Visit note: student hackathon club, touch-wall rig

The club wants to turn any plain wall into a touch screen at its events. It needs a projector and a pair of cameras on a hand-pushed platform cart with a folding handle. They want one rig, with no repeat planned.

**In use**
- Image at least 0.9 m wide from 1.5 m away, and sharp from 1 to 4 m.
- Lens 0.8 to 1.0 m above the floor when aimed at a wall. Aim adjustable by hand from level to straight up.
- At 1.5 m, it must tell a finger on the wall from one 30 mm off it.
- It must stay put once aimed.
- Indoors up to 30 °C, six hours at a stretch.
- 120 V mains, 75 W in all. Enclosures around mains parts must be UL 94 V-0.

**What it must take**
- Their Raspberry Pi 5: 85 x 56 mm, holes on 58 x 49 mm.
- Their two Camera Module 3 boards: 25 x 23.86 mm, holes on 21 x 12.5 mm.
- Pictures come from a laptop over HDMI.

**Between events**
- The bare cart hauls 300 kg, evenly spread, up 1-in-12 ramps.
- It passes an 800 mm door and is at most 1,050 mm long.
- The rig weighs at most 25 kg empty. With the handle folded, the cart slides under a 320 mm shelf.
- About 80 litres of leads and tools travel with it.

**Money and repairs**
- They can spend about $1,500 on materials, bought parts and outside work.
- The club has hand tools, a drill press and one desktop filament printer. They will mend it themselves and want to try other camera positions.

**Who makes it**
We are a general prototype shop with machining, fabrication, printing and woodworking. Our usual suppliers do castings, mouldings, springs, coatings, rubber and circuit boards.

# The design

**1. Turn the brief into loads**

- Deck: 300 kg is 2,940 N. It stands on the mat, inside the bead: 2,940 / (510 x 800) = 0.0072 N/mm².
- Handle: on the ramp, (300 + 22) x 9.81 / 12 = 263 N. With rolling drag I take 300 N at the grip, 150 N per leg.
- Projector and camera head weigh about 1 kg together, so stiffness and aim matter more than strength up there.

**2. Raise the lens with something that earns its place**

The deck top is at 195 mm and the lens must be 800 to 1,000 mm up.

- A welded stand needs four legs of about 0.63 m. In 31.75 x 1.2 tube at 0.9 kg/m that is 2.3 kg, and the kit still needs boxes.
- Two catalogue totes of 55 and 47 litres carry the kit. Emptied and turned over, they are the stand: 308.5 + 320 mm.

The totes win on mass and money. The price is a stack that must be strapped down, and must come off before the handle folds.

One 25 mm cam-buckle strap from the kit goes over the upper tote, across the bare 32 mm strip at the rear of the camera head's tray, and round under the deck. Loose, the upper tote and its load weigh 24 N and would tip at 24 x 0.15 / 0.47 = 8 N sideways at the lens. With 100 N in the strap, which presses down with about 190 N, that becomes (24 + 190) x 0.15 / 0.47 = 68 N.

**3. Carry 300 kg on thin folded sheet**

A drawn deck needs a press tool, which one rig cannot pay for. I fold 0.91 mm DC01 and weld two runners and five cross ribs under it. Each runner closes to a box against the deck.

- Runner: with the rear castors trailing, about 95 N m over a section modulus of about 3,400 mm³ gives 28 MPa.
- Outer rib: about 20 N m over 310 mm³ gives 65 MPa.
- End bay of sheet, loaded right to the skirt, with the skirt as a hinge: four ribs 170 mm apart would leave it 187 mm long, at 0.0072 x 187² / 8 = 31.5 N mm per mm. Divided by 0.91² / 6 = 0.138, that is 228 MPa, more than the 140 MPa that DC01 is sure to bear. Five ribs 160 mm apart leave 122 mm end bays at 0.0072 x 122² / 8 / 0.138 = 97 MPa and 140 mm middle bays at 0.0072 x 140² / 12 / 0.138 = 85 MPa.

The four 125 mm castors are rated at 200 kg each. A welded seat doubles the runner's floor over each one and holds the weld nuts. The two swivel castors have total-lock brakes.

**4. Fold the handle with one foot**

A fixed handle 941 mm high cannot go under the shelf. Separate pull pins would need a hand at each leg while the hoop is loose. Instead, each leg turns on an 8 mm shoulder screw, and its foot is trapped between a stop pin and a sprung foot bar. Treading on the bar frees both legs and leaves the hands on the hoop.

- Foot force when pushing: 150 x 668 / 34 = 2.95 kN. The pivot takes 3.1 kN.
- Tube, 31.75 x 1.2: 100 N m / 848 mm³ = 118 MPa at the pivot, and about 130 MPa at the lower panel holes.
- Stop pin when pulling: 2.82 kN at the middle of 34.9 mm gives 290 MPa with free ends. That calls for S355.
- Latch: two springs of 0.37 N m lift against about 0.35 N m of bar weight.

**5. Keep the light path straight**

A 2.4 inch panel, 53 mm wide, behind a 70 mm lens gives 53 x 1,430 / 70 = 1,083 mm at 1.5 m.

A mirror would shorten the barrel but turn the lamp sideways. The funnel (39.7), LED and gap (2) and lamp angle (6.35) take 48 mm. That is the whole bore radius, with no room left for the mirror. So lamp, funnel, panel and lens lie on one axis in a barrel 100 mm across and 152 mm long.

Focus is a ring on the objective, reached through a slot. Two screw heads run in helical slots of 18 mm lead. A turn of ±50° moves the lens ±2.5 mm, for 0.9 to about 5 m. A felt patch holds the setting.

**6. Get the heat out in one stream**

At its full 1 A the LED would take 32 W, and the rig's rated outputs would come to 75.5 W before conversion losses. I choose a supply with a 0.5 A LED output: 32 V x 0.5 A = 16 W, for about half the light. One blower draws about 1.3 l/s in at the grille, over the supply, down both faces of the panel, then through the fins. That air warms by 16 / (1.2 x 1,005 x 0.0013) = 10 K from the LED alone. For 1 A I estimate 68 °C at the LED seat and 57 °C at the panel; at 0.5 A both stay cooler. The LED lights only while the blower's tacho pulses, and a thermal fuse sits in series.

**7. Tilt by friction**

A tilt motor would add gearing and control for a move made once per setup. On each side an M5 bolt and three disc springs press a nylon washer with about 130 N. With friction of 0.3 at 4.6 mm radius, 2 x 130 x 0.3 x 4.6 = 0.36 N m, against about 0.16 N m of weight.

The cradle's arms hold the tilt axis 150 mm above the tote. At 71 mm the camera mounts would shade part of the level picture, and the straight video plug would stop the tilt at about 50°.

- Level: the highest thing ahead is the loop of the right flat cable, about 105 mm above the tote and 113 mm in front of the lens. The picture's lower edge starts 15 mm under the axis and falls by at most 15 / 70 = 0.21, so the axis must be 105 + 15 + 0.21 x 113 = 144 mm up.
- Straight up: the plug reaches 75 mm below the axis and ends 69 mm above the cradle's base, which leaves its lead room to turn.
- The price is sway: 1 N at the axis leans the arms by 144² / (2 x 1,700 x 4,096) = 0.0015 rad, about 2 mm on a wall 1.5 m away, until it is let go. The tote's 2 mm floor bends as well, and creeps, which is not worked out. It must be before release, with a stiffening plate inside if the picture shifts.

Four M3 screws from inside the upper tote hold the cradle, because its light base would tip when the projector is lifted by its nose. They come out again after each event, because the upper tote carries kit the other way up.

**8. Space the cameras for touch**

With a 4.74 mm lens and 2.8 µm binned pixels, one pixel of disparity at 1.5 m and 116 mm spacing is 11.5 mm of depth. Half that spacing would give 23 mm, so a 30 mm gap would be little more than one pixel. The bar stands on two M3 levelling screws and the rear edge of its computer tray, leaning back 11°. Spare 2.3 mm holes mark other spacings, to be drilled out and counterbored for the mounts' M3 screws.

**9. Choose processes for one rig**

- Cart: laser-cut and folded sheet, sawn bar and bent tube, welded, then powder coated or zinc plated.
- Projector shells, pivot bosses, grille, rear cap and engine: printed flame-retardant ABS. Moulds would swallow the budget.
- Cradle, focus ring and computer case: sintered PA12, for snaps and pivots.
- Camera bar, mounts and covers: PLA, which the club can reprint.
- Engine halves: one peg in a round socket, the other in a slot, so scatter in the printed peg distance does not stop them closing.
- Bought: castors, totes, lens, panel, LED, supply, blower, fan and leads.

**10. Route three leads**

Mains, video and the computer's USB-C lead run back over the handle's cross rail, each held there by a hook-and-loop tie from the kit. Inside the projector, wires pass beside the engine to keyed sockets. Two flat cables join cameras and computer.

**Making and assembly**

1. Weld corners, mat bead and cross ribs to the deck. Weld nuts into seats and seats into runners, then runners and backing channels under the deck. Coat, glue on mat and bumper, bolt on castors.
2. Build brackets, foot bar and springs. Bolt them down and hang the handle.
3. Put the lower tote upside down on the mat.
4. Assemble the objective. Lay it and the optics in one engine half, close the other, then add lamp, blower and boards.
5. Bolt the bosses to the cradle. Add lower shell, rear cap, engine, grille and upper shell. Screw the cradle to the upturned upper tote from inside, and set that tote on the lower one.
6. Build the camera head and latch its flat cables before the fan plate goes in.
7. Stand the camera head on the tote, strap the stack to the deck, connect, tie the leads to the cross rail, level, focus and calibrate.

To open the upper shell, three screws come out and it pulls off. Hooks with square backs would have to be prised out of their closed pockets, so the backs of its four hooks slope at 45°. Bending one by 0.7 mm takes 3 x 2,200 x 1.15 x 0.7 / 11³ = 4 N; with friction of 0.3, all four let go at 4 x 4 x 1.3 / 0.7 = 30 N. The fan plate and case frame have sloped snaps too; their pull-off forces are still to be worked out.

**Check against the brief**

The strap and the lead ties are fitted at each set-up and are not in the model that follows; both must join its parts list.

- Image width: met, 1.08 m at 1.5 m against 0.9 m.
- Focus 1 to 4 m: 0.9 to about 5 m on nominal sizes, not shown with tolerances. At 4 m only 0.3 mm of travel is left, so the lens's back focus must be measured before the engine is printed.
- Lens height: met up to about 13° up, with about 0.98 m at level and 0.99 m at 9° up. Steeper aims at a wall lift the lens above 1.0 m: 0.975 + 0.108 x sin 13° = 1.0 m. That miss stays open: the cable loop and the cradle's arms must come down, or the club must say how steeply it aims at walls.
- Aim level to straight up: tilt met by calculation; the straight video plug clears the cradle's base all the way up. The level picture passes about 6 mm above the right flat cable's loop as drawn. The loop can spring higher, so it needs a clip, which isn't in the model yet.
- Touch against 30 mm: to be tested; the gap is 2.6 pixels.
- Staying put: to be tested. The two rear wheels lock, screws hold the cradle to the upper tote, the strap holds totes and camera head to the deck, and ties hold the leads to the cross rail. By calculation the upper tote tips at 68 N at the lens, against 8 N when loose. A hard knock or a trip over a lead can still mean recalibrating, and without the strap it can bring the stack down.
- Six hours at 30 °C: to be tested.
- 120 V: met, both supplies take 100-240 V. 75 W: not shown, draw to be tested; rated outputs are 34 + 25.5 = 59.5 W, which is 59.5 / 0.8 = 74 W at the wall with supplies that are 80 % efficient. Under 79 % it is missed, so their data sheets must show at least 80 %. The lower LED current costs about half the brightness.
- UL 94 V-0: not shown until the printed grade's listing covers the shell's 2 mm, its baffle's 1.1 mm and the 1 mm left behind its hook pockets. Shells, grille and rear cap are V-0 ABS. The pivot bosses and the remote window fill holes in them, so they are V-0 too, in the same ABS and in polycarbonate; plain PA12 and acrylic would not be.
- Pi, cameras and HDMI: met, with holes on 58 x 49 and 21 x 12.5 mm and an HDMI socket.
- 300 kg: met by calculation, with at most 97 MPa in the deck's sheet against 140 MPa.
- Ramp: to be tested. The handle's tube and stop pins hold 300 N by calculation, at 130 of 235 MPa and 290 of 355 MPa; the foot bar, which takes the uphill push, the brackets and the deck under them are not worked out, and must be before that test.
- Door: met, 620 mm, or about 702 mm with both brake pedals turned outward, against 800 mm.
- Length: met, 914 of 1,050 mm.
- Mass: met by estimate, 19 kg from typical weights and about 22 kg summed by piece, against 25 kg.
- Folded height: met, 277 mm under 320 mm.
- Kit: met, 102 litres nominal for about 80, once the cradle is unscrewed from the upper tote. Left on, it leaves only the lower tote's 55 litres.
- Repairs: met by calculation for the upper shell, which pulls off at about 30 N once unscrewed. The PLA parts can be reprinted, if the club's printer takes the 234 mm camera bar. Sintered parts can't be, and V-0 parts only if that printer runs the listed grade, so the club must say which spares it wants.
- Other camera positions: met, once the spare holes are drilled out and counterbored.
- $1,500: not costed; suppliers' prices must be summed first. Catalogue totes, folded sheet and printed housings serve it.

Two more trade-offs: the image corners get roughly 60 % of the middle's light, and there is no stop button, so pulling the plugs stops the rig.

design.py (build123d, millimetres) builds the pieces and their assembly, and ends with product, the parts list, where each made piece names the folder of its shop programs. Part 1 of 4:

FILE: design.py
"""Touch-wall projection rig: a folding platform cart, two totes, a tilting projector and a stereo camera head."""

import functools
import math

from build123d import *


CUT, KEEP = Mode.SUBTRACT, Mode.INTERSECT
UP = (Align.CENTER, Align.CENTER, Align.MIN)
DOWN = (Align.CENTER, Align.CENTER, Align.MAX)
SIDES = (-1, 1)

# ---- Cart
DECK_W, DECK_L, DECK_R, DECK_T = 612, 906, 45, 0.91
DECK_Z, SKIRT, RELIEF = 195, 30, 1
BEND_R = 1.5  # inside radius of all thin sheet
BUMPER_T, BUMPER_H, BUMPER_DROP, BUMPER_GAP = 4, 26, 0.5, 0.5
MAT_W, MAT_L, MAT_T, MAT_Y, MAT_CUT = 510, 800, 1.5, 3, 35
BEAD_D, BEAD_R, BEAD_GAP = 5, 10, 0.5
TRACK, WHEELBASE = 450, 620
RUNNER_W, RUNNER_L, RUNNER_T = 85, 810, 0.91  # its walls stand on the edges of the castors' plates
SEAT_L, SEAT_T, SEAT_PLAY = 102, 1.21, 0.15
WELD_NUT, WELD_NUT_HOLE = (14, 6.5, 0.9), 10.5  # DIN 929 M8: across flats, height, centring collar
RIB_W, RIB_H, RIB_PITCH, RIBS = 20, 15, 160, 5
WHEEL_D, WHEEL_W, WHEEL_HUB, AXLE_D = 125, 37, 44, 10
CASTOR_H, CASTOR_T, TRAIL, RACE_D, RACE_H = 155, 3, 38, 64, 11
PEDAL_AT, PEDAL_TIP, PEDAL_ANGLE = (63, -25.25), (123, -38), 15  # the swivel castors' brake: y, z
CASTOR_PLATE, CASTOR_HOLES = (85, 100), (60, 80)  # industrial castor plate, four M8 bolts
M8_HOLE, M5_HOLE, M2_HOLE = 9, 5.5, 2.4
LOCK_WASHER, LARGE_WASHER = (8.8, 14.8, 2), (8.4, 24, 2)  # DIN 127 B and ISO 7093, M8: bore, outside, thickness
RUNNER_H, RIB_L = DECK_Z - DECK_T - CASTOR_H, TRACK - RUNNER_W
AXLE_Z = WHEEL_D / 2 - CASTOR_H

# ---- Folding handle; its sizes count from the pivot axis
TUBE_D, TUBE_WALL, HOOP_R = 31.75, 1.2, 90
HANDLE_X, HANDLE_Y, HANDLE_H, HANDLE_FOOT = 284, 398, 668, 38
PLUG_D, PLUG_T = TUBE_D - 2 * TUBE_WALL - 0.3, 6.35
PIVOT_Z, PIVOT_HOLE = 62, 8.2
SHOULDER_D, SHOULDER_L, M8_WASHER, M6_WASHER = 8, 40, (8.4, 16, 1.6), (6.4, 12, 1.6)  # ISO 7379 pivot screw and ISO 7089 washers
BUSH_D, BUSH_L, BUSH_BORE, BUSH_HOLE = 12.7, 32.6, 8.1, 12.8
RAIL_D, RAIL_WALL, RAIL_Z, RAIL_COPE, COPE_R = 19.05, 1, 442, 2.5, TUBE_D / 2 + 0.05
PANEL_W, PANEL_T, PANEL_LIP, PANEL_Z, PANEL_SCREWS_Z = 596, 0.61, 7, (123, 291), (153, 261)
PANEL_BORDER, PANEL_STEP, PANEL_CORNER_R = 22, 5, 3
SLEEVE_D, SLEEVE_L, SLEEVE_HOLE = 7.938, 30, 8.2
BRACKET_T, BRACKET_R, BRACKET_IN = 1.9, 1.9, 33
BRACKET_CHEEK = [(-58, 0), (34, 0), (34, 48), (14, 77), (-14, 77), (-58, 48)]
BRACKET_BOLTS_Y, BACKING_BOLT_Y = (-35, -3), -154
BACKING_H, BACKING_L, BACKING_T, BACKING_END = 24, 195, 1.52, 28  # it ends under the bracket's heel
BACKING_W, BACKING_Y = 2 * HANDLE_X - TRACK - RUNNER_W, BACKING_END - BACKING_L / 2
PIN_D, PIN_HOLE, PIN_OUT = 9.525, 9.8, 4
FOOT_BAR_D, FOOT_BAR_Z, FOOT_BAR_SLOT, LATCH_ANGLE = 12.7, 28, 13.3, 13
LATCH_W, LATCH_T, LATCH_RISE, LATCH_PLAY = 20, 2.66, 1.5, 0.4
TREAD_W, TREAD_H, TREAD_T, CORNER_R = 30, 8, 0.91, 3
SPRING_R, SPRING_WIRE, SPRING_PITCH, SPRING_COILS, SPRING_FREE = 6.7, 1.8, 1.9, 5, 55  # 0.37 N m each, against 0.35 of the foot bar's weight
SPRING_LEG, SPRING_FOOT, SPRING_SLOPE, SPRING_KNEE_R, SPRING_PLAY = 47, 7, 30, 4, 0.3
PUSH_CAP, PUSH_CAP_IN, PUSH_CAP_BITE = (19.5, 7.4, 0.4), 4.6, 0.2  # across, high, sheet; how far the pin stands in it; its teeth's interference
BRACKET_W = BRACKET_IN + 2 * BRACKET_T
PIN_L = BRACKET_W + PIN_OUT
TIE_PIN = (-48, 37)  # it ties the cheeks; the folded handle passes over it
STOP_PIN = (-(TUBE_D + PIN_D) / 2, FOOT_BAR_Z - LATCH_RISE)
FOOT_BAR_Y = (TUBE_D + FOOT_BAR_D) / 2 + LATCH_PLAY
FOOT_BAR_L = 2 * HANDLE_X + BRACKET_W + 6
LATCH_L, LATCH_X = math.dist((FOOT_BAR_Y, FOOT_BAR_Z), STOP_PIN), HANDLE_X - BRACKET_W / 2 - LATCH_PLAY - LATCH_T
LATCH_LEAN = math.degrees(math.asin(LATCH_RISE / LATCH_L))
TREAD_L = 2 * LATCH_X - 1
SPRING_LEAN = LATCH_LEAN - math.degrees(math.asin((SPRING_R + (FOOT_BAR_D + SPRING_WIRE) / 2) / LATCH_L))  # from the coil's top to under the foot bar
SPRING_WRAP = 360 * SPRING_COILS + 180 - SPRING_SLOPE - SPRING_LEAN
SPRING_L = SPRING_PITCH * SPRING_WRAP / 360
SPRING_X = LATCH_X - SPRING_PLAY - (SPRING_WIRE + SPRING_L) / 2
PUSH_CAP_X = LATCH_X - 2 * SPRING_PLAY - SPRING_WIRE - SPRING_L
STOP_PIN_L = round(HANDLE_X + BRACKET_W / 2 - PUSH_CAP_X + PUSH_CAP_IN, 1)
RAIL_L = 2 * HANDLE_X - TUBE_D + 2 * RAIL_COPE
BEAD_CUT = MAT_CUT + (BEAD_D + 0.4) / 2 * (2 - math.sqrt(2))
BEAD_W, BEAD_L = MAT_W + BEAD_D + 0.4, MAT_L + BEAD_D + 0.4
FOLD_REACH = HANDLE_H - HOOP_R + math.sqrt(HOOP_R ** 2 - (BEAD_W / 2 - HANDLE_X + HOOP_R) ** 2)  # folded, the hoop's bends lie on the mat's bead
FOLD = round(90 + math.degrees(math.asin((PIVOT_Z - BEAD_D - TUBE_D / 2 - 0.05) / FOLD_REACH)), 2)

# ---- Totes, bought and drawn upside down as they stand; outlines are width, length, corner radius
TOTE_WALL, TOTE_DRAFT = 2, 1
LOWER_AT, LOWER_H, LOWER_EDGE = (-25, -49), 308.5, 6
LOWER_MOUTH, LOWER_FLOOR, LOWER_RIM = (396, 526, 32), (360, 500, 26), (452, 582, 42)
LOWER_LIP_H, LOWER_LIP_T, LOWER_RIB_PITCH, DRAIN_D = 18, 3.5, 55, 6
LOWER_PANEL, LOWER_PANEL_DEEP = (186, 226), 10  # the sunk end panels: width at the mouth and at the floor
LOWER_SIDES = ((398, 410, 10), (368, 400, 10))  # the long walls stand out between the corners: at the mouth and at the floor
LOWER_GUSSETS = [(63, 50), (162, 32)]  # x, height
LOWER_END_DRAINS = [(137, 275), (203, 254)]
UPPER_AT, UPPER_H, UPPER_EDGE = (-43, -20), 320, 9
UPPER_MOUTH, UPPER_FLOOR, UPPER_RIM = (310, 506, 18), (296, 486, 20), (336, 558, 15)
UPPER_LIP_H, GRIP_H, UPPER_RIB_PITCH, POST_H, STEP_H, STEP = 12, 21, 22, 64, 203, 0.6
UPPER_RIBS, UPPER_POSTS, UPPER_GUSSETS_X, UPPER_GUSSET_H = 11, (3, 4, 9, 10), (77, 100, 122), 30
RIDGE_H, RIDGE_IN, RIDGE_PAD = 1.5, (272, 450, 10), 17
DIMPLE_D, DIMPLE_H, DIMPLE_PITCH, BUTTON_Y = 32, 7, 119, 186
DIMPLES = [(0, 0), *((s * DIMPLE_PITCH, k * DIMPLE_PITCH) for s in SIDES for k in (-1, 0, 1))]
LOWER_Z = DECK_Z + MAT_T
UPPER_Z = LOWER_Z + LOWER_H
TOP_Z = UPPER_Z + UPPER_H
AIM = 2  # head and projector are both turned by this toward the wall

# ---- Projector; its sizes count from the tilt axis, the lens looks toward -y
# Shells, pivot bosses, grille, rear cap and engine housing enclose and carry the mains supply: flame-retardant ABS, UL 94 V-0
PROJECTOR_AT, TILT, TILT_Z = (-64, 64), 9, 150  # so high that the level picture clears the cameras and their flat cables
BASE_D, BASE_T, ARM_W, ARM_X = 106, 5, 16, (51, 57)
CRADLE_SCREWS = [(-24, -24), (-24, 24), (24, -24), (24, 24)]  # from inside the upper tote
PAD_D, PAD_T = (84, 104), 0.8
SHELL_R, SHELL_T, FRONT, REAR, LIP_T, LIP_R = 50, 2, -111, 41, 1.2, 47
BORE_R = SHELL_R - SHELL_T
SLOT_Y, SLOT_BEVEL, SLOT_ANGLE = (-105, -95), 1, 33  # a fingertip sinks 3.4 into it and meets the ring at 2.6
SHELL_SCREW_AT, SHELL_WELL_D, SHELL_WELL_T = (27, -89), (5, 7.4), 2.5  # two screws from below hold the mains enclosure shut
BAFFLE_Y, BAFFLE_SLOT, BAFFLE_PITCH = (-92.9, -91.8), 1, 2.4  # keeps what falls through the focus slot from the supply
HOOKS_Y, HOOK_W, HOOK_T, HOOK_GAP, HOOK_Z, BARB = (-72, 27), 8, 1.2, 0.4, -6, 0.7
STUB_D, STUB_X, LUG_X, LUG_R, LUG_ANGLE = 12, 43, 46.3, 9.5, 60
BOSS_D, BOSS_X, EAR_AT, EAR_W, BOSS_EAR_T = 20, (38, 50.6), (43.2, 14.5), 6.4, 4.5
CAP_D, CAP_T, TILT_HOLE, HEAD_POCKET = 13, 1.2, 5.3, (8.2, 3.6)
FRICTION_T, WASHER_T, DISC_T, DISC_H, DISCS = 1.6, 1, 0.4, 0.58, 3  # 130 N on each friction washer: 0.36 N m in all, against 0.16 of weight
PILOT, PILOT_L, CLEAR, POST_D = 1.7, 9, 2.5, 6  # for the 2.2 tapping screws
GRILLE_HOLE, GRILLE_T, GRILLE_PITCH, GRILLE_SLOT = 41, 2.2, 3.6, 1.6
RING_Y, RING_W, RING_R, RING_RIBS, HUB_D, SPOKES = -104.2, 8.4, 47.4, 96, 48, 6
BARREL_Y, BARREL_L, BARREL_D, APERTURE, BEZEL_D, BEZEL_L, LENS_SEAT = -108, 40, 40, 30, 37, 2, 3
LENS_D, LENS_L, LENS_SAG, LENS_BORE, SPACER_L = 33, 28, 1.7, 33.1, 6  # a bought, corrected lens
FOCAL_LENGTH, BACK_FOCUS, THROW = 70, 54, 1500  # the ring's middle is sharp at this throw, its ends at 0.9 and 5 m
SPACER_D, LEAD_IN, SMALL_THREAD = LENS_BORE - 0.1, 0.4, 2.5
CAM_Y, CAM_LEAD, CAM_ANGLE, CAM_SLOT = -84, 18, 50, 4.85
FELT_SIZE, FELT_AT = (10, 6, 2), (-21.6, -74.5)  # squeezed by 0.4, it drags on the objective and holds the focus
TUBE_Y, ENGINE_TUBE_D = -92.5, (40.4, 45.4)
ENGINE_X, ENGINE_Y, ENGINE_Z, TUNNEL = 33, (-60, -7.5), (-24.5, 20), (56, 32.6)
# Light runs straight along the axis: LED, mirror funnel, collimator, polariser, panel, field lens, objective. The corners get 60 % of the middle's light
PLATE_W, PLATE_H, LCD_H, LCD_T, FRESNEL_T, POLARISER_T, AIR_GAP, SLOT_PLAY = 60, 35, 38, 1.6, 2, 1, 3, 0.15
LCD_Y = round(BARREL_Y + LENS_SEAT + LENS_L + BACK_FOCUS + FOCAL_LENGTH ** 2 / (THROW - FOCAL_LENGTH) - 0.2, 1)  # 0.2 for the plates in the way
OPTICS = {"field": (LCD_Y - AIR_GAP - FRESNEL_T, FRESNEL_T), "panel": (LCD_Y, LCD_T), "polariser": (LCD_Y + LCD_T + AIR_GAP, POLARISER_T), "collimator": (-13, FRESNEL_T)}  # front face, thickness
REFLECTOR_T, THROAT, MOUTH = 0.6, (12, 10), (55, 32)
ENGINE_EARS, ENGINE_EAR_Z, EAR_T = [(s * 40, y) for s in SIDES for y in (-50, -28)], -4, 3
ENGINE_LUGS = [(-88.5, 25.2), (-72, -25.2), (-42, 22.4)]  # y, z
ENGINE_PEGS, PEG_D, PEG_L = [(-52, -20.4), (-2.5, -20)], 2.5, 3
SOCKET_D, SOCKET_DEEP, SOCKET_SLOT_L = PEG_D + 0.3, PEG_L + 0.5, 3.8  # the front peg's socket is round, the rear one's a slot
# One stream of 1.3 l/s: in by the grille, over the supply, down both faces of the panel, through the blower and the fins, out by the rear cap
BLOWER_S, BLOWER_T, BLOWER_Y, BLOWER_Z, BLOWER_EYE, BLOWER_HOLES = 40, 20, -23, -23, 26, [(17, 17), (-17, -17)]  # y of its middle, z of its inlet
PLENUM_Y, PLENUM_TOP, DUCT_Y, DUCT_TOP, DUCT_T, DUCT_PLAY = (-37, -9.5), -18.9, (-7.5, 5.5), -17, 1.5, 0.2
SINK_W, SINK_T, SINK_Y, SINK_Z, FIN_H, FIN_T, FINS, FIN_COVER_T = 40, 3, (2, 37), -19, 19, 0.4, 25, 0.76  # z of its top; the fins hang down
LAMP_ANGLE, LAMP_SCREW_X, LAMP_BAR_T, ARM_Z = (25.4, 38.1, 6.35), 11, 2.5, (17, 23.5)  # foot, upright, wall
LAMP_HOLES_DEEP = (LAMP_ANGLE[2], LAMP_ANGLE[2], 8, 8)
LED_SIZE, LED_SCREW_X, LED_WASHER_T, FUSE_Z = (34, 16, 1.5), 13.5, 0.5, 14
FIN_PITCH, FIN_TIPS_Z, FIN_COVER_Y = (SINK_W - FIN_T) / (FINS - 1), SINK_Z - SINK_T - FIN_H, (BLOWER_Y + BLOWER_S / 2 + DUCT_PLAY, SINK_Y[1])
LED_Y, LAMP_TOP, LAMP_SCREW_Y = SINK_Y[1] - LAMP_ANGLE[2], SINK_Z + LAMP_ANGLE[1], SINK_Y[1] - LAMP_ANGLE[2] / 2
THROAT_Y = LED_Y - LED_SIZE[2] - 0.5
REFLECTOR_L = THROAT_Y - sum(OPTICS["collimator"])
BOARD_Z, BOARD_T, BOARD_W, BOARD_R, BOARD_SCREW_X = 26, 1.6, 66, 2, 29
SUPPLY_Y, SUPPLY_SCREWS_Y = (-85, -28), (-53, -32)
SUPPLY_SOCKETS, MAINS_AT, MAINS_PITCH = {"12 V": (16, -35), "LED": (19, -59)}, (-26, -41), 3.96
MAIN_Y, MAIN_SCREWS_Y = (-23, 38.2), (-5, 20)
HDMI_X, JACK_X, USB_X, EYE_X, EYE_D, EYE_T, CAP_SCREW_Z = 11, -3.5, -18.5, 26, 7, 2, 41
JACK_PEGS, HDMI_LEGS = (6, 13), ((10.5, 2.7), (4.6, 1.7))  # from the board's rear edge
INLET_X, INLET_SIZE, SPEAKER_X, SPEAKER_SIZE, SPEAKER_SLOTS_X = -32, (12, 24), 32, (20, 30, 4.5), 30
EXHAUST_SLOTS, EXHAUST_W, EXHAUST_TOP, EXHAUST_R, RIM_T = 11, 2, 18.5, 41, 1.6
PIN_HOLE_D, PIN_HOLE_Z, RECESS_AT, RECESS = 1.4, 24.2, (-29, 19), (3, 5.5)
CAP_EAR_AT, CAP_EAR = (23.4, 31, -29.5), (5.6, 2.5)  # width and thickness; two screws tie the rear cap to the lower shell
WIRE_SOCKETS = {"power": (15, -10), "blower": (-19, -8), "speaker": (27, -13)}
FLEX_W, FLEX_T, FLEX_MOUTH_Y, FLEX_IN = 12.5, 0.3, -20, 3
CAP_Y = REAR - LIP_T - 1.4
BOARD_TOP = BOARD_Z + BOARD_T
PORT_Z = BOARD_TOP + 3.2

# ---- Camera head; its sizes count from the middle of the bar's top
HEAD_AT, PITCH = (-48.7, -188.4), 11
BAR_L, BAR_W, BAR_T, BAR_PITCH, BAR_HOLES = 234, 20, 11, 14.5, 15
TRAY_W, TRAY_Y, POCKET = 116, 145, 1.5
BASELINE, LEVEL_X, LEVEL_L, LEVEL_PITCH = 8 * BAR_PITCH, 7 * BAR_PITCH, 35, 0.5
MOUNT_W, MOUNT_H, MOUNT_FOOT, UPRIGHT_Y, LENS_Z, INSERT_L = 45, 40, 4.8, (6, 11), 23, 4
COVER_W, COVER_Z, COVER_T, COVER_SCREW_X, WINDOW = 43.5, (5.5, 39), 4.5, 18.7, (13.5, 22)
CAMERA_SIZE, CAMERA_AXIS, CAMERA_Y = (25, 23.86, 1.12), 14.4, 8  # Raspberry Pi Camera Module 3
CAMERA_LAND_D, CAMERA_LAND_H, COVER_SCREW_L, COVER_NOTCH = 4.75, 1.3, 20, (13, 3, 1.2)  # the lands keep the parts on the board's back clear; notch: x, width, height
CAMERA_HOLES = [(s * 10.5, z - CAMERA_AXIS) for s in SIDES for z in (2, 14.5)]
RIBBON_W, RIBBON_END, RIBBON_T = 16, 11.5, 0.3  # 15 ways at the camera, 22 at the computer
CAMERA_SOCKET, PI_SOCKET = (19.6, 2.8, 5.7), (15.6, 3, 4)
CASE_AT, CASE_W, CASE_L, CASE_R, CASE_T = (2, 14), 70, 99, 6, 1.8
CASE_SPLIT, CASE_STEP_Y, CASE_TOP = (20, 6), (74, 84), [(0, 27), (35, 31), (72, 34), (99, 32.5)]
CASE_HOOKS_Y, PLATE_Z, PLATE_T, PLATE_BEADS_Y = (14, 50), 24, 1.5, ((26, 40), (64, 78))
BAY_L, ROOF_Z, CLIP_W = 85, 30.6, 8  # the fan plate lies in the bay; behind it a roof spans the sockets
PLATE_NOTCH, FAN_RELIEF, HEADER_SLOT, HEADER_RIM = (15, (45, 61)), (37, 6, 0.4), ((-29.5, -23.5), (10, 78)), 1  # notch: from x, between y; relief: across, radius, depth
VENT_Y, VENT_L = 40, 36  # air inlet in the floor of the case
FAN_AT, FAN_S, FAN_T, FAN_BORE, FAN_HUB = (-1, 31), 30, 7, 28, 18
PI_AT, PI_SIZE, PI_Z = (3, 9), (56, 85, 1.6), 4.5  # Raspberry Pi 5; x of its middle, y of its front edge
PI_HOLES = [(PI_AT[0] + s * 24.5, PI_AT[1] + y) for s in SIDES for y in (3.5, 61.5)]
PI_TOP, PI_RIGHT = PI_Z + PI_SIZE[2], PI_AT[0] + PI_SIZE[0] / 2
USB_C_Y, MICRO_HDMI_Y, CSI_X, CSI_Y, CHIP_AT = 20.2, (34.8, 48.2), 22.5, (57.5, 63.7), (8, 42)
PI_PORTS = [(20.8, 16, 21.3, 13.5), (1.9, 14.5, 17.5, 16), (-16, 14.5, 17.5, 16)]  # network and USB: x, width, length, height
LAMP_AT, LAMP_SIZE, RIBBON_Z = (19, 7.5), (10, 3.4), 16
HEAD_Z = TOP_Z + TRAY_Y * math.sin(math.radians(PITCH)) + BAR_T * math.cos(math.radians(PITCH))
LEVEL_Z = (TOP_Z - HEAD_Z) / math.cos(math.radians(PITCH)) + 2.4 + 1.6 * math.tan(math.radians(PITCH))
LEVEL_TURNS = [round(360 * (-BAR_T - LEVEL_Z - out) / LEVEL_PITCH) for out in (LEVEL_L, 0)]  # from where it leaves its thread until its head meets the bar


# ---------------------------------------------------------------- Features used throughout
def span(half, middle=0):
    return middle - half, middle + half


def block(x, y, z, mode=Mode.ADD):
    """A box between the given limits."""
    with Locations((sum(x) / 2, sum(y) / 2, sum(z) / 2)):
        Box(abs(x[1] - x[0]), abs(y[1] - y[0]), abs(z[1] - z[0]), mode=mode)


def rod(d, start, end, mode=Mode.ADD):
    """A cylinder from point to point."""
    way = Vector(end) - Vector(start)
    with Locations(Plane(start, z_dir=way)):
        Cylinder(d / 2, way.length, align=UP, mode=mode)


def turned(profile, axis=Axis.Z, mode=Mode.ADD):
    """Revolves (radius, place along the axis) points about Z or Y."""
    with BuildSketch(Plane.XZ if axis == Axis.Z else Plane.XY) as section:
        with BuildLine():
            Polyline(*profile, close=True)
        make_face()
    revolve(section.sketch, axis, mode=mode)


def folded(plane, middle_line, t, radius, length):
    """Bent sheet of one section, drawn by its middle line and run out to both sides of the plane."""
    with BuildSketch(plane) as section:
        with BuildLine():
            FilletPolyline(*middle_line, radius=radius + t / 2)
        trace(line_width=t)
    extrude(section.sketch, length / 2, both=True)


def channel_line(w, h, t):
    """Middle line of a channel w x h outside, its back on 0 and its legs up."""
    return [(t / 2 - w / 2, h), (t / 2 - w / 2, t / 2), (w / 2 - t / 2, t / 2), (w / 2 - t / 2, h)]


def sector(r, middle, angle):
    """A slice of a disc, so many degrees wide about the given direction."""
    with BuildSketch() as outline:
        with BuildLine():
            rim = CenterArc((0, 0), r, middle - angle / 2, angle)
            Polyline(rim @ 1, (0, 0), rim @ 0)
        make_face()
    return outline.sketch


def octagon(w, l, cut):
    x, y = w / 2, l / 2
    return [(x - cut, y), (x, y - cut), (x, cut - y), (x - cut, -y), (cut - x, -y), (-x, cut - y), (-x, y - cut), (cut - x, y)]


# ---------------------------------------------------------------- Cart
def deck_holes():
    return [(s * HANDLE_X, HANDLE_Y + y) for s in SIDES for y in (*BRACKET_BOLTS_Y, BACKING_BOLT_Y)]


def deck_plate():
    """The deck's top, notched for the skirts' bends and their reliefs."""
    notch = 2 * (BEND_R + DECK_T + RELIEF)
    with BuildSketch() as plate:
        RectangleRounded(DECK_W, DECK_L, DECK_R)
        with GridLocations(DECK_W, 0, 2, 1):
            Rectangle(notch, DECK_L - 2 * DECK_R, mode=CUT)
        with GridLocations(0, DECK_L, 1, 2):
            Rectangle(DECK_W - 2 * DECK_R, notch, mode=CUT)
    return plate.sketch


def make_deck():
    with BuildPart() as deck:
        extrude(deck_plate(), -DECK_T)
        for plane, across, along in ((Plane.XZ, DECK_W, DECK_L), (Plane.YZ, DECK_L, DECK_W)):
            for s in SIDES:
                edge = s * (across - DECK_T) / 2
                folded(plane, [(edge - s * 10, -DECK_T / 2), (edge, -DECK_T / 2), (edge, -SKIRT)], DECK_T, BEND_R, along - 2 * (DECK_R + RELIEF))
        with Locations(*deck_holes()):
            Hole(M8_HOLE / 2)
    return deck.part


def make_deck_corner():
    with BuildPart() as corner:
        middle = DECK_R - DECK_T / 2  # its ends reach across the reliefs to the skirts
        folded(Plane.XY.offset(-(SKIRT + DECK_T) / 2), [(middle, -RELIEF), (middle, middle), (-RELIEF, middle)], DECK_T, DECK_R - DECK_T, SKIRT - DECK_T)
    return corner.part


def castor_holes():
    return [(a * CASTOR_HOLES[0] / 2, b * WHEELBASE / 2 + c * CASTOR_HOLES[1] / 2) for a in SIDES for b in SIDES for c in SIDES]


def make_runner():
    with BuildPart() as runner:
        folded(Plane.XZ, channel_line(RUNNER_W, RUNNER_H, RUNNER_T), RUNNER_T, BEND_R, RUNNER_L)
        with Locations(*castor_holes()):
            Hole(M8_HOLE / 2)
    return runner.part


def seat_line():
    return channel_line(SEAT_L, RUNNER_H - RUNNER_T - 2 * SEAT_PLAY, SEAT_T)


def seat_widths():
    """The legs fill the runner; the floor lies between its bends."""
    inside = RUNNER_W - 2 * RUNNER_T
    return inside - 2 * SEAT_PLAY, inside - 2 * BEND_R - 2 * SEAT_PLAY


def make_castor_seat():
    """It doubles the runner's floor over a castor and takes the weld nuts; its legs are bulkheads at the plate's ends."""
    legs, floor = seat_widths()
    with BuildPart() as seat:
        folded(Plane.YZ, seat_line(), SEAT_T, BEND_R, legs)
        for s in SIDES:
            block((s * floor / 2, s * legs / 2), span(SEAT_L / 2), (0, 2 * SEAT_T + BEND_R), CUT)
        with GridLocations(*CASTOR_HOLES, 2, 2):
            Hole(WELD_NUT_HOLE / 2)
    return seat.part


def make_cross_rib():
    with BuildPart() as rib:
        folded(Plane.XZ, channel_line(RIB_W, RIB_H, DECK_T), DECK_T, BEND_R, RIB_L)
    return rib.part


def mat_outline():
    with BuildSketch() as outline:
        Polygon(*octagon(MAT_W, MAT_L, MAT_CUT)[::-1], align=None)
    return outline.sketch


def make_mat():
    with BuildPart() as mat:
        extrude(mat_outline(), MAT_T)
    return mat.part


def bead_line():
    return [(BEAD_GAP / 2, BEAD_L / 2), *octagon(BEAD_W, BEAD_L, BEAD_CUT), (-BEAD_GAP / 2, BEAD_L / 2)]


def make_mat_bead():
    with BuildPart() as bead:
        with BuildLine() as path:
            FilletPolyline(*bead_line(), radius=BEAD_R)
        with BuildSketch(Plane((*bead_line()[0], 0), z_dir=(1, 0, 0))):
            Circle(BEAD_D / 2)
        sweep(path=path.line)
    return bead.part


def make_bumper():
    """One half of the strip round the skirt."""
    with BuildPart() as bumper:
        with BuildSketch():
            RectangleRounded(DECK_W + 2 * BUMPER_T, DECK_L + 2 * BUMPER_T, DECK_R + BUMPER_T)
            RectangleRounded(DECK_W, DECK_L, DECK_R, mode=CUT)
        extrude(amount=-BUMPER_H)
        split(bisect_by=Plane.YZ.offset(BUMPER_GAP / 2))
    return bumper.part


def backing_holes():
    return [(0, y - BACKING_Y) for y in (*BRACKET_BOLTS_Y, BACKING_BOLT_Y)]


def make_backing_channel():
    """It lies under the deck, legs down, and leads the handle's moment from the bracket into the runner."""
    with BuildPart() as channel:
        folded(Plane.XZ, channel_line(BACKING_W, BACKING_H, BACKING_T), BACKING_T, BEND_R, BACKING_L)
        with Locations(*backing_holes()):
            Hole(M8_HOLE / 2)
    return channel.part


def bracket_cheek():
    short = math.degrees((FOOT_BAR_SLOT - FOOT_BAR_D - 0.1) / 2 / LATCH_L)
    with BuildSketch() as cheek:
        Polygon(*BRACKET_CHEEK, align=None)
        fillet(cheek.vertices().filter_by(lambda v: v.Y > 1), 8)
        with Locations((0, PIVOT_Z)):
            Circle(PIVOT_HOLE / 2, mode=CUT)
        with Locations(TIE_PIN, STOP_PIN):
            Circle(PIN_HOLE / 2, mode=CUT)
        with BuildLine(mode=Mode.PRIVATE) as swing:  # the slot's ends stop the foot bar
            CenterArc(STOP_PIN, LATCH_L, LATCH_LEAN - short, 2 * short - LATCH_ANGLE)
        SlotArc(swing.edge(), FOOT_BAR_SLOT, mode=CUT)
    return cheek.sketch


def make_hinge_bracket():
    with BuildPart() as bracket:
        folded(Plane.XZ, channel_line(BRACKET_W, 2 * PIVOT_Z, BRACKET_T), BRACKET_T, BRACKET_R, 200)
        extrude(Plane.YZ * bracket_cheek(), BRACKET_W, both=True, mode=KEEP)
        for y in BRACKET_BOLTS_Y:
            rod(M8_HOLE, (0, y, 0), (0, y, BRACKET_T), CUT)
    return bracket.part


def make_bracket_pin():
    with BuildPart() as pin:
        rod(PIN_D, (-PIN_L / 2, 0, 0), (PIN_L / 2, 0, 0))
    return pin.part


def make_stop_pin():
    """The upright handle's foot bears on it; its inner end carries a latch arm and a spring."""
    with BuildPart() as pin:
        rod(PIN_D, (-STOP_PIN_L / 2, 0, 0), (STOP_PIN_L / 2, 0, 0))
    return pin.part


def latch_outline():
    with BuildSketch() as outline:
        with Locations((LATCH_L / 2, 0)):
            SlotCenterToCenter(LATCH_L, LATCH_W)
        Circle(PIN_HOLE / 2, mode=CUT)
        with Locations((LATCH_L, 0)):
            Circle(FOOT_BAR_D / 2 + 0.1, mode=CUT)
    return outline.sketch


def make_latch_arm():
    """It is welded to the foot bar and swings on the end of the stop pin."""
    with BuildPart() as arm:
        extrude(latch_outline(), LATCH_T)
    return arm.part


def make_foot_bar():
    with BuildPart() as bar:
        rod(FOOT_BAR_D, (-FOOT_BAR_L / 2, 0, 0), (FOOT_BAR_L / 2, 0, 0))
    return bar.part


def make_tread():
    """Drawn on its back; it is welded over the foot bar, legs down."""
    with BuildPart() as tread:
        folded(Plane.YZ, channel_line(TREAD_W, TREAD_H, TREAD_T), TREAD_T, BEND_R, TREAD_L)
        fillet(tread.edges().filter_by(Axis.Y).group_by(Axis.Z)[-1], CORNER_R)
    return tread.part


def spring_points():
    """The wire's way about the stop pin: the tip on the deck, the knee, into the coil, out of it, the tip under the foot bar."""
    slope, lean, x = math.radians(SPRING_SLOPE), math.radians(SPRING_LEAN), SPRING_L / 2
    enters, leaves = Vector(x, -SPRING_R * math.sin(slope), -SPRING_R * math.cos(slope)), Vector(-x, -SPRING_R * math.sin(lean), SPRING_R * math.cos(lean))
    drop = enters.Z + STOP_PIN[1] - SPRING_WIRE / 2
    knee = enters + (0, drop / math.tan(slope), -drop)
    return knee + (0, SPRING_FOOT, 0), knee, enters, leaves, leaves + Vector(0, math.cos(lean), math.sin(lean)) * SPRING_LEG


def make_latch_spring():
    """A torsion spring on the stop pin: one leg stands on the deck, the other lifts the foot bar."""
    foot, knee, enters, leaves, tip = spring_points()
    with BuildPart() as spring:
        with BuildLine() as path:
            FilletPolyline(foot, knee, enters, radius=SPRING_KNEE_R)
            add(Plane((enters.X, 0, 0), (0, enters.Y, enters.Z), (-1, 0, 0)) * Edge.make_helix(SPRING_PITCH, SPRING_L, SPRING_R))
            Line(leaves, tip)
        with BuildSketch(Plane(foot, z_dir=(0, -1, 0))):
            Circle(SPRING_WIRE / 2)
        sweep(path=path.wire(), transition=Transition.TRANSFORMED)
    return spring.part


def make_push_cap():
    """A domed cap whose toothed washer bites on the pin."""
    d, high, t = PUSH_CAP
    bore, teeth = PIN_D / 2 + 0.3, (PIN_D - PUSH_CAP_BITE) / 2
    with BuildPart() as cap:
        with BuildSketch(Plane.XZ):
            with BuildLine():
                Polyline((0, high), (0, PUSH_CAP_IN + t), (bore, PUSH_CAP_IN + t), (bore, t), (teeth, t), (teeth, 0), (d / 2, 0), (d / 2, high / 3))
                TangentArc((0, high), (d / 2, high / 3), tangent=(1, 0))
            make_face()
        revolve(axis=Axis.Z)
    return cap.part


def make_handle_hoop():
    with BuildPart() as hoop:
        with BuildLine(Plane.XZ) as path:
            FilletPolyline((-HANDLE_X, -HANDLE_FOOT), (-HANDLE_X, HANDLE_H), (HANDLE_X, HANDLE_H), (HANDLE_X, -HANDLE_FOOT), radius=HOOP_R)
        with BuildSketch(Plane((-HANDLE_X, 0, -HANDLE_FOOT))):
            Circle(TUBE_D / 2)
            Circle(TUBE_D / 2 - TUBE_WALL, mode=CUT)
        sweep(path=path.line)
        rod(BUSH_HOLE, (-DECK_W, 0, 0), (DECK_W, 0, 0), CUT)
        for s in SIDES:
            for z in PANEL_SCREWS_Z:
                rod(M5_HOLE, (s * HANDLE_X, 0, z), (s * HANDLE_X, TUBE_D, z), CUT)
                rod(SLEEVE_HOLE, (s * HANDLE_X, -TUBE_D, z), (s * HANDLE_X, 0, z), CUT)
    return hoop.part


def make_pivot_bush():
    """It is welded through the leg and turns on the pivot screw's ground shoulder."""
    with BuildPart() as bush:
        rod(BUSH_D, (-BUSH_L / 2, 0, 0), (BUSH_L / 2, 0, 0))
        rod(BUSH_BORE, (-BUSH_L / 2, 0, 0), (BUSH_L / 2, 0, 0), CUT)
        chamfer(bush.edges().filter_by(GeomType.CIRCLE).filter_by(lambda e: e.radius < BUSH_D / 2 - 1), LEAD_IN)
    return bush.part


def make_handle_plug():
    """It is welded into the leg's foot, where stop pin and foot bar would dent the open tube."""
    with BuildPart() as plug:
        Cylinder(PLUG_D / 2, PLUG_T, align=UP)
    return plug.part


def make_crush_sleeve():
    """It lets a panel screw clamp the tube's rear wall without squeezing the tube."""
    with BuildPart() as sleeve:
        rod(SLEEVE_D, (-SLEEVE_L / 2, 0, 0), (SLEEVE_L / 2, 0, 0))
        rod(M5_HOLE, (-SLEEVE_L / 2, 0, 0), (SLEEVE_L / 2, 0, 0), CUT)
    return sleeve.part


def make_cross_rail():
    with BuildPart() as rail:
        with BuildSketch(Plane.YZ):
            Circle(RAIL_D / 2)
            Circle(RAIL_D / 2 - RAIL_WALL, mode=CUT)
        extrude(amount=RAIL_L / 2, both=True)
        with GridLocations(2 * HANDLE_X, 0, 2, 1):  # coped to the legs
            Cylinder(COPE_R, 2 * RAIL_D, mode=CUT)
    return rail.part


def panel_holes():
    return [(s * HANDLE_X, z - sum(PANEL_Z) / 2) for s in SIDES for z in PANEL_SCREWS_Z]


def panel_line():
    """Middle line of the panel: its field lies on the legs, and the borders step back and end in lips."""
    edge, field, t = (PANEL_Z[1] - PANEL_Z[0] - PANEL_T) / 2, (PANEL_Z[1] - PANEL_Z[0]) / 2 - PANEL_BORDER, PANEL_T / 2
    half = [(field, t), (field + PANEL_STEP, PANEL_STEP + t), (edge, PANEL_STEP + t), (edge, PANEL_STEP + PANEL_LIP)]
    return [(-y, z) for y, z in half[::-1]] + half


def make_handle_panel():
    with BuildPart() as panel:
        folded(Plane.YZ, panel_line(), PANEL_T, BEND_R, PANEL_W)
        fillet(panel.edges().filter_by(Axis.Y).group_by(Axis.Z)[-1], PANEL_CORNER_R)
        with Locations(*panel_holes()):
            Hole(M5_HOLE / 2)
    return panel.part


def castor_plate():
    with BuildSketch() as plate:
        RectangleRounded(*CASTOR_PLATE, 8)
        with GridLocations(*CASTOR_HOLES, 2, 2):
            Circle(M8_HOLE / 2, mode=CUT)
    extrude(plate.sketch, -CASTOR_T)


def castor_legs(top, width, trail):
    """The two legs of a fork, with the axle bolt and its nut."""
    for s in SIDES:
        with BuildSketch(Plane.YZ.offset(s * (WHEEL_HUB + CASTOR_T) / 2)) as leg:
            with Locations((0, top - CASTOR_T / 2)):
                Rectangle(width, CASTOR_T)
            with Locations((trail, AXLE_Z)):
                Circle(1.3 * AXLE_D)
            make_hull()
        extrude(leg.sketch, CASTOR_T / 2, both=True)
        with BuildSketch(Plane.YZ.offset(s * (WHEEL_HUB / 2 + CASTOR_T))) as head:
            with Locations((trail, AXLE_Z)):
                RegularPolygon(0.8 * AXLE_D, 6, major_radius=False)
        extrude(head.sketch, s * 6.5)
    rod(AXLE_D, (-WHEEL_HUB / 2, trail, AXLE_Z), (WHEEL_HUB / 2, trail, AXLE_Z))


def make_fixed_castor_fork():
    with BuildPart() as fork:
        castor_plate()
        castor_legs(0, 56, 0)
    return fork.part


def make_swivel_castor_plate():
    under = -CASTOR_T - RACE_H - CASTOR_T - 0.2
    with BuildPart() as plate:
        castor_plate()
        turned([(0, -CASTOR_T), (23, -CASTOR_T), (29, -8), (6, -8), (6, under), (9, under), (6, under - 3), (0, under - 3)])  # upper race, king pin
    return plate.part


def make_swivel_castor_fork():
    top = -CASTOR_T - RACE_H
    with BuildPart() as fork:
        castor_legs(top, RACE_D, TRAIL)
        for s in SIDES:  # ears for the pedal
            with BuildSketch(Plane.YZ.offset(s * WHEEL_HUB / 2)):
                with Locations(PEDAL_AT, (TRAIL / 2, AXLE_Z / 2 - 10), (TRAIL, AXLE_Z + 5)):
                    Circle(5)
                make_hull()
            extrude(amount=s * CASTOR_T)
        rod(5, (-WHEEL_HUB / 2 - CASTOR_T - 1, *PEDAL_AT), (WHEEL_HUB / 2 + CASTOR_T + 1, *PEDAL_AT))  # the pedal's rivet
        block(span(WHEEL_HUB / 2), span(RACE_D / 2), (top - CASTOR_T, top))
        turned([(0, top), (RACE_D / 2, top), (29, -8.2), (0, -8.2)])  # lower race
        rod(12.2, (0, 0, 0), (0, 0, top - CASTOR_T), CUT)
    return fork.part


def make_castor_pedal():
    """Trodden down, it locks wheel and swivel."""
    knee = (PEDAL_AT[0] + 22.5, PEDAL_AT[1] - 2)
    with BuildPart() as pedal:
        for start, r, end in ((PEDAL_AT, 4, knee), (knee, 1.3, PEDAL_TIP)):
            with BuildSketch(Plane.YZ):
                with Locations(start):
                    Circle(r)
                with Locations(end):
                    Circle(1.3)
                make_hull()
            extrude(amount=WHEEL_HUB / 2 - 0.4, both=True)
        rod(5.2, (-WHEEL_HUB, *PEDAL_AT), (WHEEL_HUB, *PEDAL_AT), CUT)
    return pedal.part


def make_castor_wheel():
    rim, w, hub = WHEEL_D / 2, WHEEL_W / 2, WHEEL_HUB / 2 - 0.2
    half = [(AXLE_D / 2 + 0.1, hub), (12, hub), (12, 7), (44, 7), (46, w), (rim, w)]
    with BuildPart() as wheel:
        turned([*half, *((r, -z) for r, z in half[::-1])])
        fillet(wheel.edges().filter_by(GeomType.CIRCLE).filter_by(lambda e: e.radius > rim - 1), 6)
    return wheel.part


# ---------------------------------------------------------------- Totes
def tapered(low, high, z, inset=0):
    """A drafted body between two rounded outlines."""
    with BuildPart() as body:
        for (w, l, r), level in zip((low, high), z):
            with BuildSketch(Plane.XY.offset(level)):
                RectangleRounded(w - 2 * inset, l - 2 * inset, r - inset)
        loft()
    return body.part


def tote_body(mouth, floor, height, edge, inset=0):
    with BuildPart() as body:
        add(tapered(mouth, floor, (0, height - inset), inset))
        fillet(body.edges().group_by(Axis.Z)[-1], edge - inset)
    return body.part


def lower_tote_body(inset):
    with BuildPart() as body:
        for outlines in ((LOWER_MOUTH, LOWER_FLOOR), LOWER_SIDES):
            add(tote_body(*outlines, LOWER_H, LOWER_EDGE, inset))
        for s in SIDES:
            for outline, wide, level in zip((LOWER_MOUTH, LOWER_FLOOR), LOWER_PANEL, (0, LOWER_H)):
                back = outline[1] / 2 - LOWER_PANEL_DEEP - inset
                with BuildSketch(Plane.XY.offset(level)):
                    half = wide / 2 + inset / 2 - 6
                    with BuildLine():
                        Polyline((-half, s * back), (half, s * back), (half + 16, s * (back + 20)), (-half - 16, s * (back + 20)), close=True)
                    make_face()
            loft(mode=CUT)
    return body.part


def tote_rim(outline, height, lip):
    """The flange with its turned-up lip."""
    lean = height * math.tan(math.radians(TOTE_DRAFT))
    smaller = lambda by: (outline[0] - 2 * by, outline[1] - 2 * by, outline[2] - by)
    with BuildPart() as rim:
        add(tapered(outline, smaller(lean), (0, height)))
        add(tapered(smaller(lip), smaller(lip - lean), (TOTE_WALL, height)), mode=CUT)
    return rim.part


def tote_rib(root, steps, t):
    """A drafted rib along +x from its root inside the wall; steps give its reach at each height."""
    with BuildPart() as rib:
        for reach, level in steps:
            with BuildSketch(Plane.XY.offset(level)):
                with Locations(((root + reach) / 2, 0)):
                    Rectangle(reach - root, t - 0.02 * level)
        loft(ruled=True)
    return rib.part


def on_sides(places):
    return [Rot(0, 0, turn) * Pos(0, s * y, 0) for turn in (0, 180) for y in places for s in (SIDES if y else (1,))]


def on_ends(places):
    return [Rot(0, 0, 90) * place for place in on_sides(places)]


def lower_tote_form():
    side, end = (size / 2 - LOWER_LIP_T + 1 for size in LOWER_RIM[:2])
    with BuildPart() as form:
        add(lower_tote_body(0))
        add(tote_rim(LOWER_RIM, LOWER_LIP_H, LOWER_LIP_T))
        with Locations(*on_sides([k * LOWER_RIB_PITCH for k in range(5)])):
            add(tote_rib(LOWER_FLOOR[0] / 2, [(side, 1), (side - 0.4, LOWER_LIP_H - 1)], 3))
        for x, height in LOWER_GUSSETS:
            wall = LOWER_MOUTH[1] / 2 - (LOWER_PANEL_DEEP if x < LOWER_PANEL[0] / 2 else 0)
            with Locations(*on_ends([x])):
                add(tote_rib(wall - 15, [(end, 1), (end - 0.4, LOWER_LIP_H - 1), (wall + 2, height)], 3))
        drains = [(s * (LOWER_MOUTH[0] / 2 + 12), (k + 0.5) * LOWER_RIB_PITCH) for s in SIDES for k in range(-4, 4)]
        drains += [(s * x, t * y) for s in SIDES for t in SIDES for x, y in LOWER_END_DRAINS]
        with Locations(*drains):
            Cone(DRAIN_D / 2, DRAIN_D / 2 + 0.1, TOTE_WALL, align=UP, mode=CUT)
    return form.part


def make_lower_tote():
    with BuildPart() as tote:
        add(lower_tote_form())
        add(lower_tote_body(TOTE_WALL), mode=CUT)
    return tote.part


def dimple(grown):
    """The round hollows in the upper tote's floor, or the bulges that they make inside."""
    r, z = DIMPLE_D / 2 + grown, UPPER_H - grown
    with BuildPart() as hollow:
        with BuildSketch(Plane.XZ):
            with BuildLine():
                Polyline((r, z), (r, z + 1), (0, z + 1), (0, z - DIMPLE_H), (r - 10, z - DIMPLE_H))
                ThreePointArc((r - 10, z - DIMPLE_H), (r - 7, z - DIMPLE_H + 1), (r - 5, z - DIMPLE_H / 2))
                ThreePointArc((r - 5, z - DIMPLE_H / 2), (r - 3, z - 1), (r, z))
            make_face()
        revolve(axis=Axis.Z)
    return hollow.part


def upper_tote_form():
    side, end, half = UPPER_RIM[0] / 2 - 1.5, UPPER_RIM[1] / 2 - 1.5, UPPER_MOUTH[1] / 2
    with BuildPart() as form:
        add(tote_body(UPPER_MOUTH, UPPER_FLOOR, UPPER_H + RIDGE_H, UPPER_EDGE))
        at_step = [low + (high - low) * STEP_H / (UPPER_H + RIDGE_H) for low, high in zip(UPPER_MOUTH, UPPER_FLOOR)]
        add(tapered(*[(w + 2 * STEP, l - 2 * r, r) for w, l, r in (UPPER_MOUTH, at_step)], (0, STEP_H)))  # the long walls are thicker up to a small ledge
        with BuildSketch(Plane.XY.offset(UPPER_H)):  # the floor lies inside a standing ridge with six pads
            RectangleRounded(*RIDGE_IN)
            with GridLocations(RIDGE_IN[0] / 2 - RIDGE_PAD, RIDGE_IN[1] + 8, 3, 2):
                Circle(RIDGE_PAD, mode=CUT)
        extrude(amount=RIDGE_H, mode=CUT)
        with Locations(*DIMPLES):
            add(dimple(0), mode=CUT)
        with Locations(*[(0, s * BUTTON_Y, UPPER_H) for s in SIDES]):
            Cone(9, 10, 0.6, align=DOWN, mode=CUT)
            Cone(2.5, 4, 1.2, align=DOWN, mode=CUT)
        add(tote_rim(UPPER_RIM, UPPER_LIP_H, TOTE_WALL))
        for tall, height, t in ((False, UPPER_LIP_H + 3, 2.2), (True, POST_H, 3)):  # the tall posts keep nested totes apart
            with Locations(*on_sides([(k + 0.5) * UPPER_RIB_PITCH for k in range(UPPER_RIBS) if (k in UPPER_POSTS) == tall])):
                add(tote_rib(UPPER_FLOOR[0] / 2, [(side, 1), (side - 3, height)], t))
        with Locations(*on_ends(UPPER_GUSSETS_X)):
            add(tote_rib(UPPER_FLOOR[1] / 2, [(end, 1), (end - 0.3, UPPER_LIP_H - 1), (half + 6, UPPER_GUSSET_H)], 2.6))
        for s in SIDES:
            for level, wide, thick in ((1, UPPER_GUSSETS_X[1], 2.4), (GRIP_H, UPPER_GUSSETS_X[0], 1.8)):  # the hand grip
                with BuildSketch(Plane.XY.offset(level)):
                    with Locations((0, s * (end - 1))):
                        Rectangle(2 * wide - 6, thick + 0.6)
            loft()
    return form.part


def upper_tote_room():
    with BuildPart() as room:
        add(tote_body(UPPER_MOUTH, UPPER_FLOOR, UPPER_H, UPPER_EDGE, TOTE_WALL))
        with Locations(*DIMPLES):
            add(dimple(TOTE_WALL), mode=CUT)
    return room.part


def make_upper_tote():
    with BuildPart() as tote:
        add(upper_tote_form())
        add(upper_tote_room(), mode=CUT)
        for x, y in CRADLE_SCREWS:  # drilled for the cradle
            at = (CRADLE * Pos(x, y, 0)).position - Vector(*UPPER_AT, UPPER_Z)
            rod(3.4, (at.X, at.Y, UPPER_H - 2 * TOTE_WALL), (at.X, at.Y, UPPER_H + 1), CUT)
    return tote.part


# ---------------------------------------------------------------- Projector: cradle and shell
def make_cradle():
    """Its origin lies on the tilt axis."""
    under = PAD_T - TILT_Z
    with BuildPart() as cradle:
        with Locations((0, 0, under)):
            Cylinder(BASE_D / 2, BASE_T, align=UP)
        fillet(cradle.edges().filter_by(GeomType.CIRCLE), 1)
        for x, y in CRADLE_SCREWS:
            rod(3.4, (x, y, under), (x, y, under + BASE_T), CUT)
            rod(4, (x, y, under), (x, y, under + INSERT_L), CUT)  # heat-set insert
        for s in SIDES:
            with BuildSketch(Plane.YZ.offset(s * ARM_X[0])):
                Circle(ARM_W / 2)
                Rectangle(ARM_W, -under, align=(Align.CENTER, Align.MAX))
            extrude(amount=s * (ARM_X[1] - ARM_X[0]))
            with BuildSketch(Plane.XZ):  # the arm flows into the base
                with BuildLine():
                    root, top = s * ARM_X[0], under + BASE_T
                    Polyline((root - s * 5, top), (root - s * 5, under), (root, under), (root, top + 5))
                    RadiusArc((root, top + 5), (root - s * 5, top), s * 5)
                make_face()
            extrude(amount=ARM_W / 2, both=True)
            rod(STUB_D, (s * STUB_X, 0, 0), (s * ARM_X[0], 0, 0))
            extrude(Plane.YZ.offset(s * LUG_X) * sector(LUG_R, 180, LUG_ANGLE), s * (ARM_X[0] - LUG_X))  # stop lug
            rod(TILT_HOLE, (s * STUB_X, 0, 0), (s * ARM_X[1], 0, 0), CUT)
            rod(CAP_D + 0.2, (s * (ARM_X[1] - CAP_T), 0, 0), (s * ARM_X[1], 0, 0), CUT)
            with BuildSketch(Plane.YZ.offset(s * ARM_X[1])):  # holds the bolt's head against turning
                RegularPolygon(HEAD_POCKET[0] / 2, 6, major_radius=False, rotation=30)
            extrude(amount=-s * (CAP_T + HEAD_POCKET[1]), mode=CUT)
        chamfer(cradle.edges().filter_by(GeomType.CIRCLE).filter_by(lambda e: abs(abs(e.center().X) - STUB_X) < 0.01 and e.radius > 5), 0.4)
    return cradle.part


def base_pad_outline():
    with BuildSketch() as outline:
        Circle(PAD_D[1] / 2)
        Circle(PAD_D[0] / 2, mode=CUT)
    return outline.sketch


def make_base_pad():
    """A rubber ring that keeps the projector from sliding on the tote."""
    with BuildPart() as pad:
        extrude(base_pad_outline(), PAD_T)
    return pad.part


def make_pivot_cap():
    with BuildPart() as cap:
        Cylinder(CAP_D / 2, CAP_T, align=UP)
        chamfer(cap.edges().group_by(Axis.Z)[-1], 0.3)
    return cap.part

def make_pivot_boss():
    with BuildPart() as boss:
        rod(BOSS_D, (BOSS_X[0], 0, 0), (BOSS_X[1], 0, 0))
        with BuildSketch():
            with Locations((EAR_AT[0], 0)):
                SlotCenterToCenter(2 * EAR_AT[1], EAR_W, rotation=90)
                with GridLocations(0, 2 * EAR_AT[1], 1, 2):
                    Circle(CLEAR / 2, mode=CUT)
        extrude(amount=BOSS_EAR_T)
        rod(STUB_D + 0.4, (STUB_X - FRICTION_T, 0, 0), (BOSS_X[1], 0, 0), CUT)
        rod(M5_HOLE, (BOSS_X[0], 0, 0), (BOSS_X[1], 0, 0), CUT)
        room = sector(BOSS_D / 2 + 0.2, 270, 180 + LUG_ANGLE + 0.2)  # half a turn for the stop lug
        extrude(Plane.YZ.offset(LUG_X - 0.5) * room, BOSS_X[1] - LUG_X + 0.5, mode=CUT)
    return boss.part


@functools.cache
def shell_tube():
    """The barrel, with a groove behind each lip for the grille and the rear cap."""
    inside = [(LIP_R, 0), (LIP_R, LIP_T), (BORE_R, LIP_T), (BORE_R, LIP_T + 1.6), (LIP_R - 0.5, LIP_T + 1.6), (LIP_R - 0.5, LIP_T + 2.6), (BORE_R, LIP_T + 2.6)]
    with BuildPart() as tube:
        turned([(SHELL_R, FRONT), *((r, FRONT + y) for r, y in inside), *((r, REAR - y) for r, y in inside[::-1]), (SHELL_R, REAR)], Axis.Y)
        fillet(tube.edges().filter_by(GeomType.CIRCLE).filter_by(lambda e: e.radius > SHELL_R - 0.1), 1.2)
        rod(BOSS_D + 0.4, (-SHELL_R, 0, 0), (SHELL_R, 0, 0), CUT)
    return tube.part


def shell_band(radii, y, wide, z):
    """The part of a ring about the lens axis that lies between two heights, on both sides."""
    with BuildPart() as band:
        turned([(radii[0], y - wide / 2), (radii[1], y - wide / 2), (radii[1], y + wide / 2), (radii[0], y + wide / 2)], Axis.Y)
        block(span(SHELL_R), span(wide, y), z, KEEP)
    return band.part


def baffle_outline():
    with BuildSketch() as slots:
        with Locations((0, SHELL_R / 2)):
            with GridLocations(BAFFLE_PITCH, 0, 35, 1):
                Rectangle(BAFFLE_SLOT, SHELL_R - 6)
        Circle(BORE_R - 2, mode=KEEP)
        Circle(ENGINE_TUBE_D[1] / 2 + 2.5, mode=CUT)
    with BuildSketch() as outline:
        add(sector(BORE_R + 0.5, 90, 180))
        Circle(ENGINE_TUBE_D[1] / 2 + 0.4, mode=CUT)
        add(slots.sketch, mode=CUT)
    return outline.sketch


def make_upper_shell():
    (front, rear), (screw_x, screw_y) = SLOT_Y, SHELL_SCREW_AT
    with BuildPart() as slot:  # the focus slot, bevelled for a fingertip
        turned([(BORE_R - 1, front), (BORE_R, front), (SHELL_R + 2, front - 2 * SLOT_BEVEL), (SHELL_R + 2, rear + 2 * SLOT_BEVEL), (BORE_R, rear), (BORE_R - 1, rear)], Axis.Y)
        block(span(SHELL_R * math.sin(math.radians(SLOT_ANGLE))), (FRONT, 0), (0, 2 * SHELL_R), KEEP)
    with BuildPart() as posts:
        with Locations(*[(s * screw_x, screw_y) for s in SIDES]):
            Cylinder(POST_D / 2, SHELL_R, align=UP)
            block(span(POST_D / 2), (BAFFLE_Y[0] - screw_y, 0), (0, SHELL_R))  # each post grows out of the baffle
            Cylinder(PILOT / 2, PILOT_L, align=UP, mode=CUT)
        rod(2 * BORE_R + 1, (0, FRONT, 0), (0, REAR, 0), KEEP)
    with BuildPart() as shell:
        add(shell_tube())
        split(bisect_by=Plane.XY)
        add(slot.part, mode=CUT)
        extrude(Plane.XZ.offset(-BAFFLE_Y[1]) * baffle_outline(), BAFFLE_Y[1] - BAFFLE_Y[0])
        add(posts.part)
        for y in HOOKS_Y:
            for outside, z in ((BORE_R - HOOK_GAP, (HOOK_Z - 3, 9)), (BORE_R + 0.5, (5, 9)), (BORE_R + BARB, (HOOK_Z - 3, HOOK_Z))):  # arm, root, barb
                add(shell_band((BORE_R - HOOK_GAP - HOOK_T, outside), y, HOOK_W, z))
            catch = math.sqrt(BORE_R ** 2 - HOOK_Z ** 2)
            for s in SIDES:  # a barb's back slopes at 45 degrees, so that the shell pulls off by hand
                with BuildSketch(Plane.XZ.offset(-y)):
                    with BuildLine():
                        Polyline((s * (catch - 0.1), HOOK_Z + 0.1), (s * (catch + 1.5), HOOK_Z - 1.5), (s * (catch + 1.5), HOOK_Z + 0.1), close=True)
                    make_face()
                extrude(amount=HOOK_W, both=True, mode=CUT)
        block(span(3.5), (CAP_Y - PILOT_L, CAP_Y), (CAP_SCREW_Z - 3, BORE_R + 0.5))  # lug for the rear cap's screw
        rod(PILOT, (0, CAP_Y - PILOT_L, CAP_SCREW_Z), (0, CAP_Y, CAP_SCREW_Z), CUT)
    return shell.part


def cap_ears():
    return [(s * CAP_EAR_AT[0], *CAP_EAR_AT[1:]) for s in SIDES]


def make_lower_shell():
    posts = [(s * EAR_AT[0], t * EAR_AT[1], 0) for s in SIDES for t in SIDES] + [(x, y, ENGINE_EAR_Z) for x, y in ENGINE_EARS] + cap_ears()
    wells = [(s * SHELL_SCREW_AT[0], SHELL_SCREW_AT[1]) for s in SIDES]
    with BuildPart() as inside:
        with Locations(*posts):
            Cylinder(POST_D / 2, SHELL_R, align=DOWN)
        with Locations(*wells):
            Cylinder(SHELL_WELL_D[1] / 2, SHELL_R, align=DOWN)
        for x, y, z in posts:  # a rib ties each post to the wall
            block((x, math.copysign(SHELL_R, x)), span(0.8, y), (-SHELL_R, z - 2))
        rod(2 * BORE_R + 1, (0, FRONT, 0), (0, REAR, 0), KEEP)
        with Locations(*posts):
            Cylinder(PILOT / 2, PILOT_L + 0.5, align=DOWN, mode=CUT)
    with BuildPart() as shell:
        add(shell_tube())
        split(bisect_by=Plane.XY, keep=Keep.BOTTOM)
        add(inside.part)
        for x, y in wells:
            rod(CLEAR, (x, y, -SHELL_R), (x, y, 0), CUT)
            rod(SHELL_WELL_D[0], (x, y, -SHELL_R), (x, y, -SHELL_WELL_T), CUT)
        for y in HOOKS_Y:
            add(shell_band((BORE_R - 1, BORE_R + BARB + 0.3), y, HOOK_W + 0.6, (HOOK_Z - 3.5, HOOK_Z + 0.1)), mode=CUT)
    return shell.part
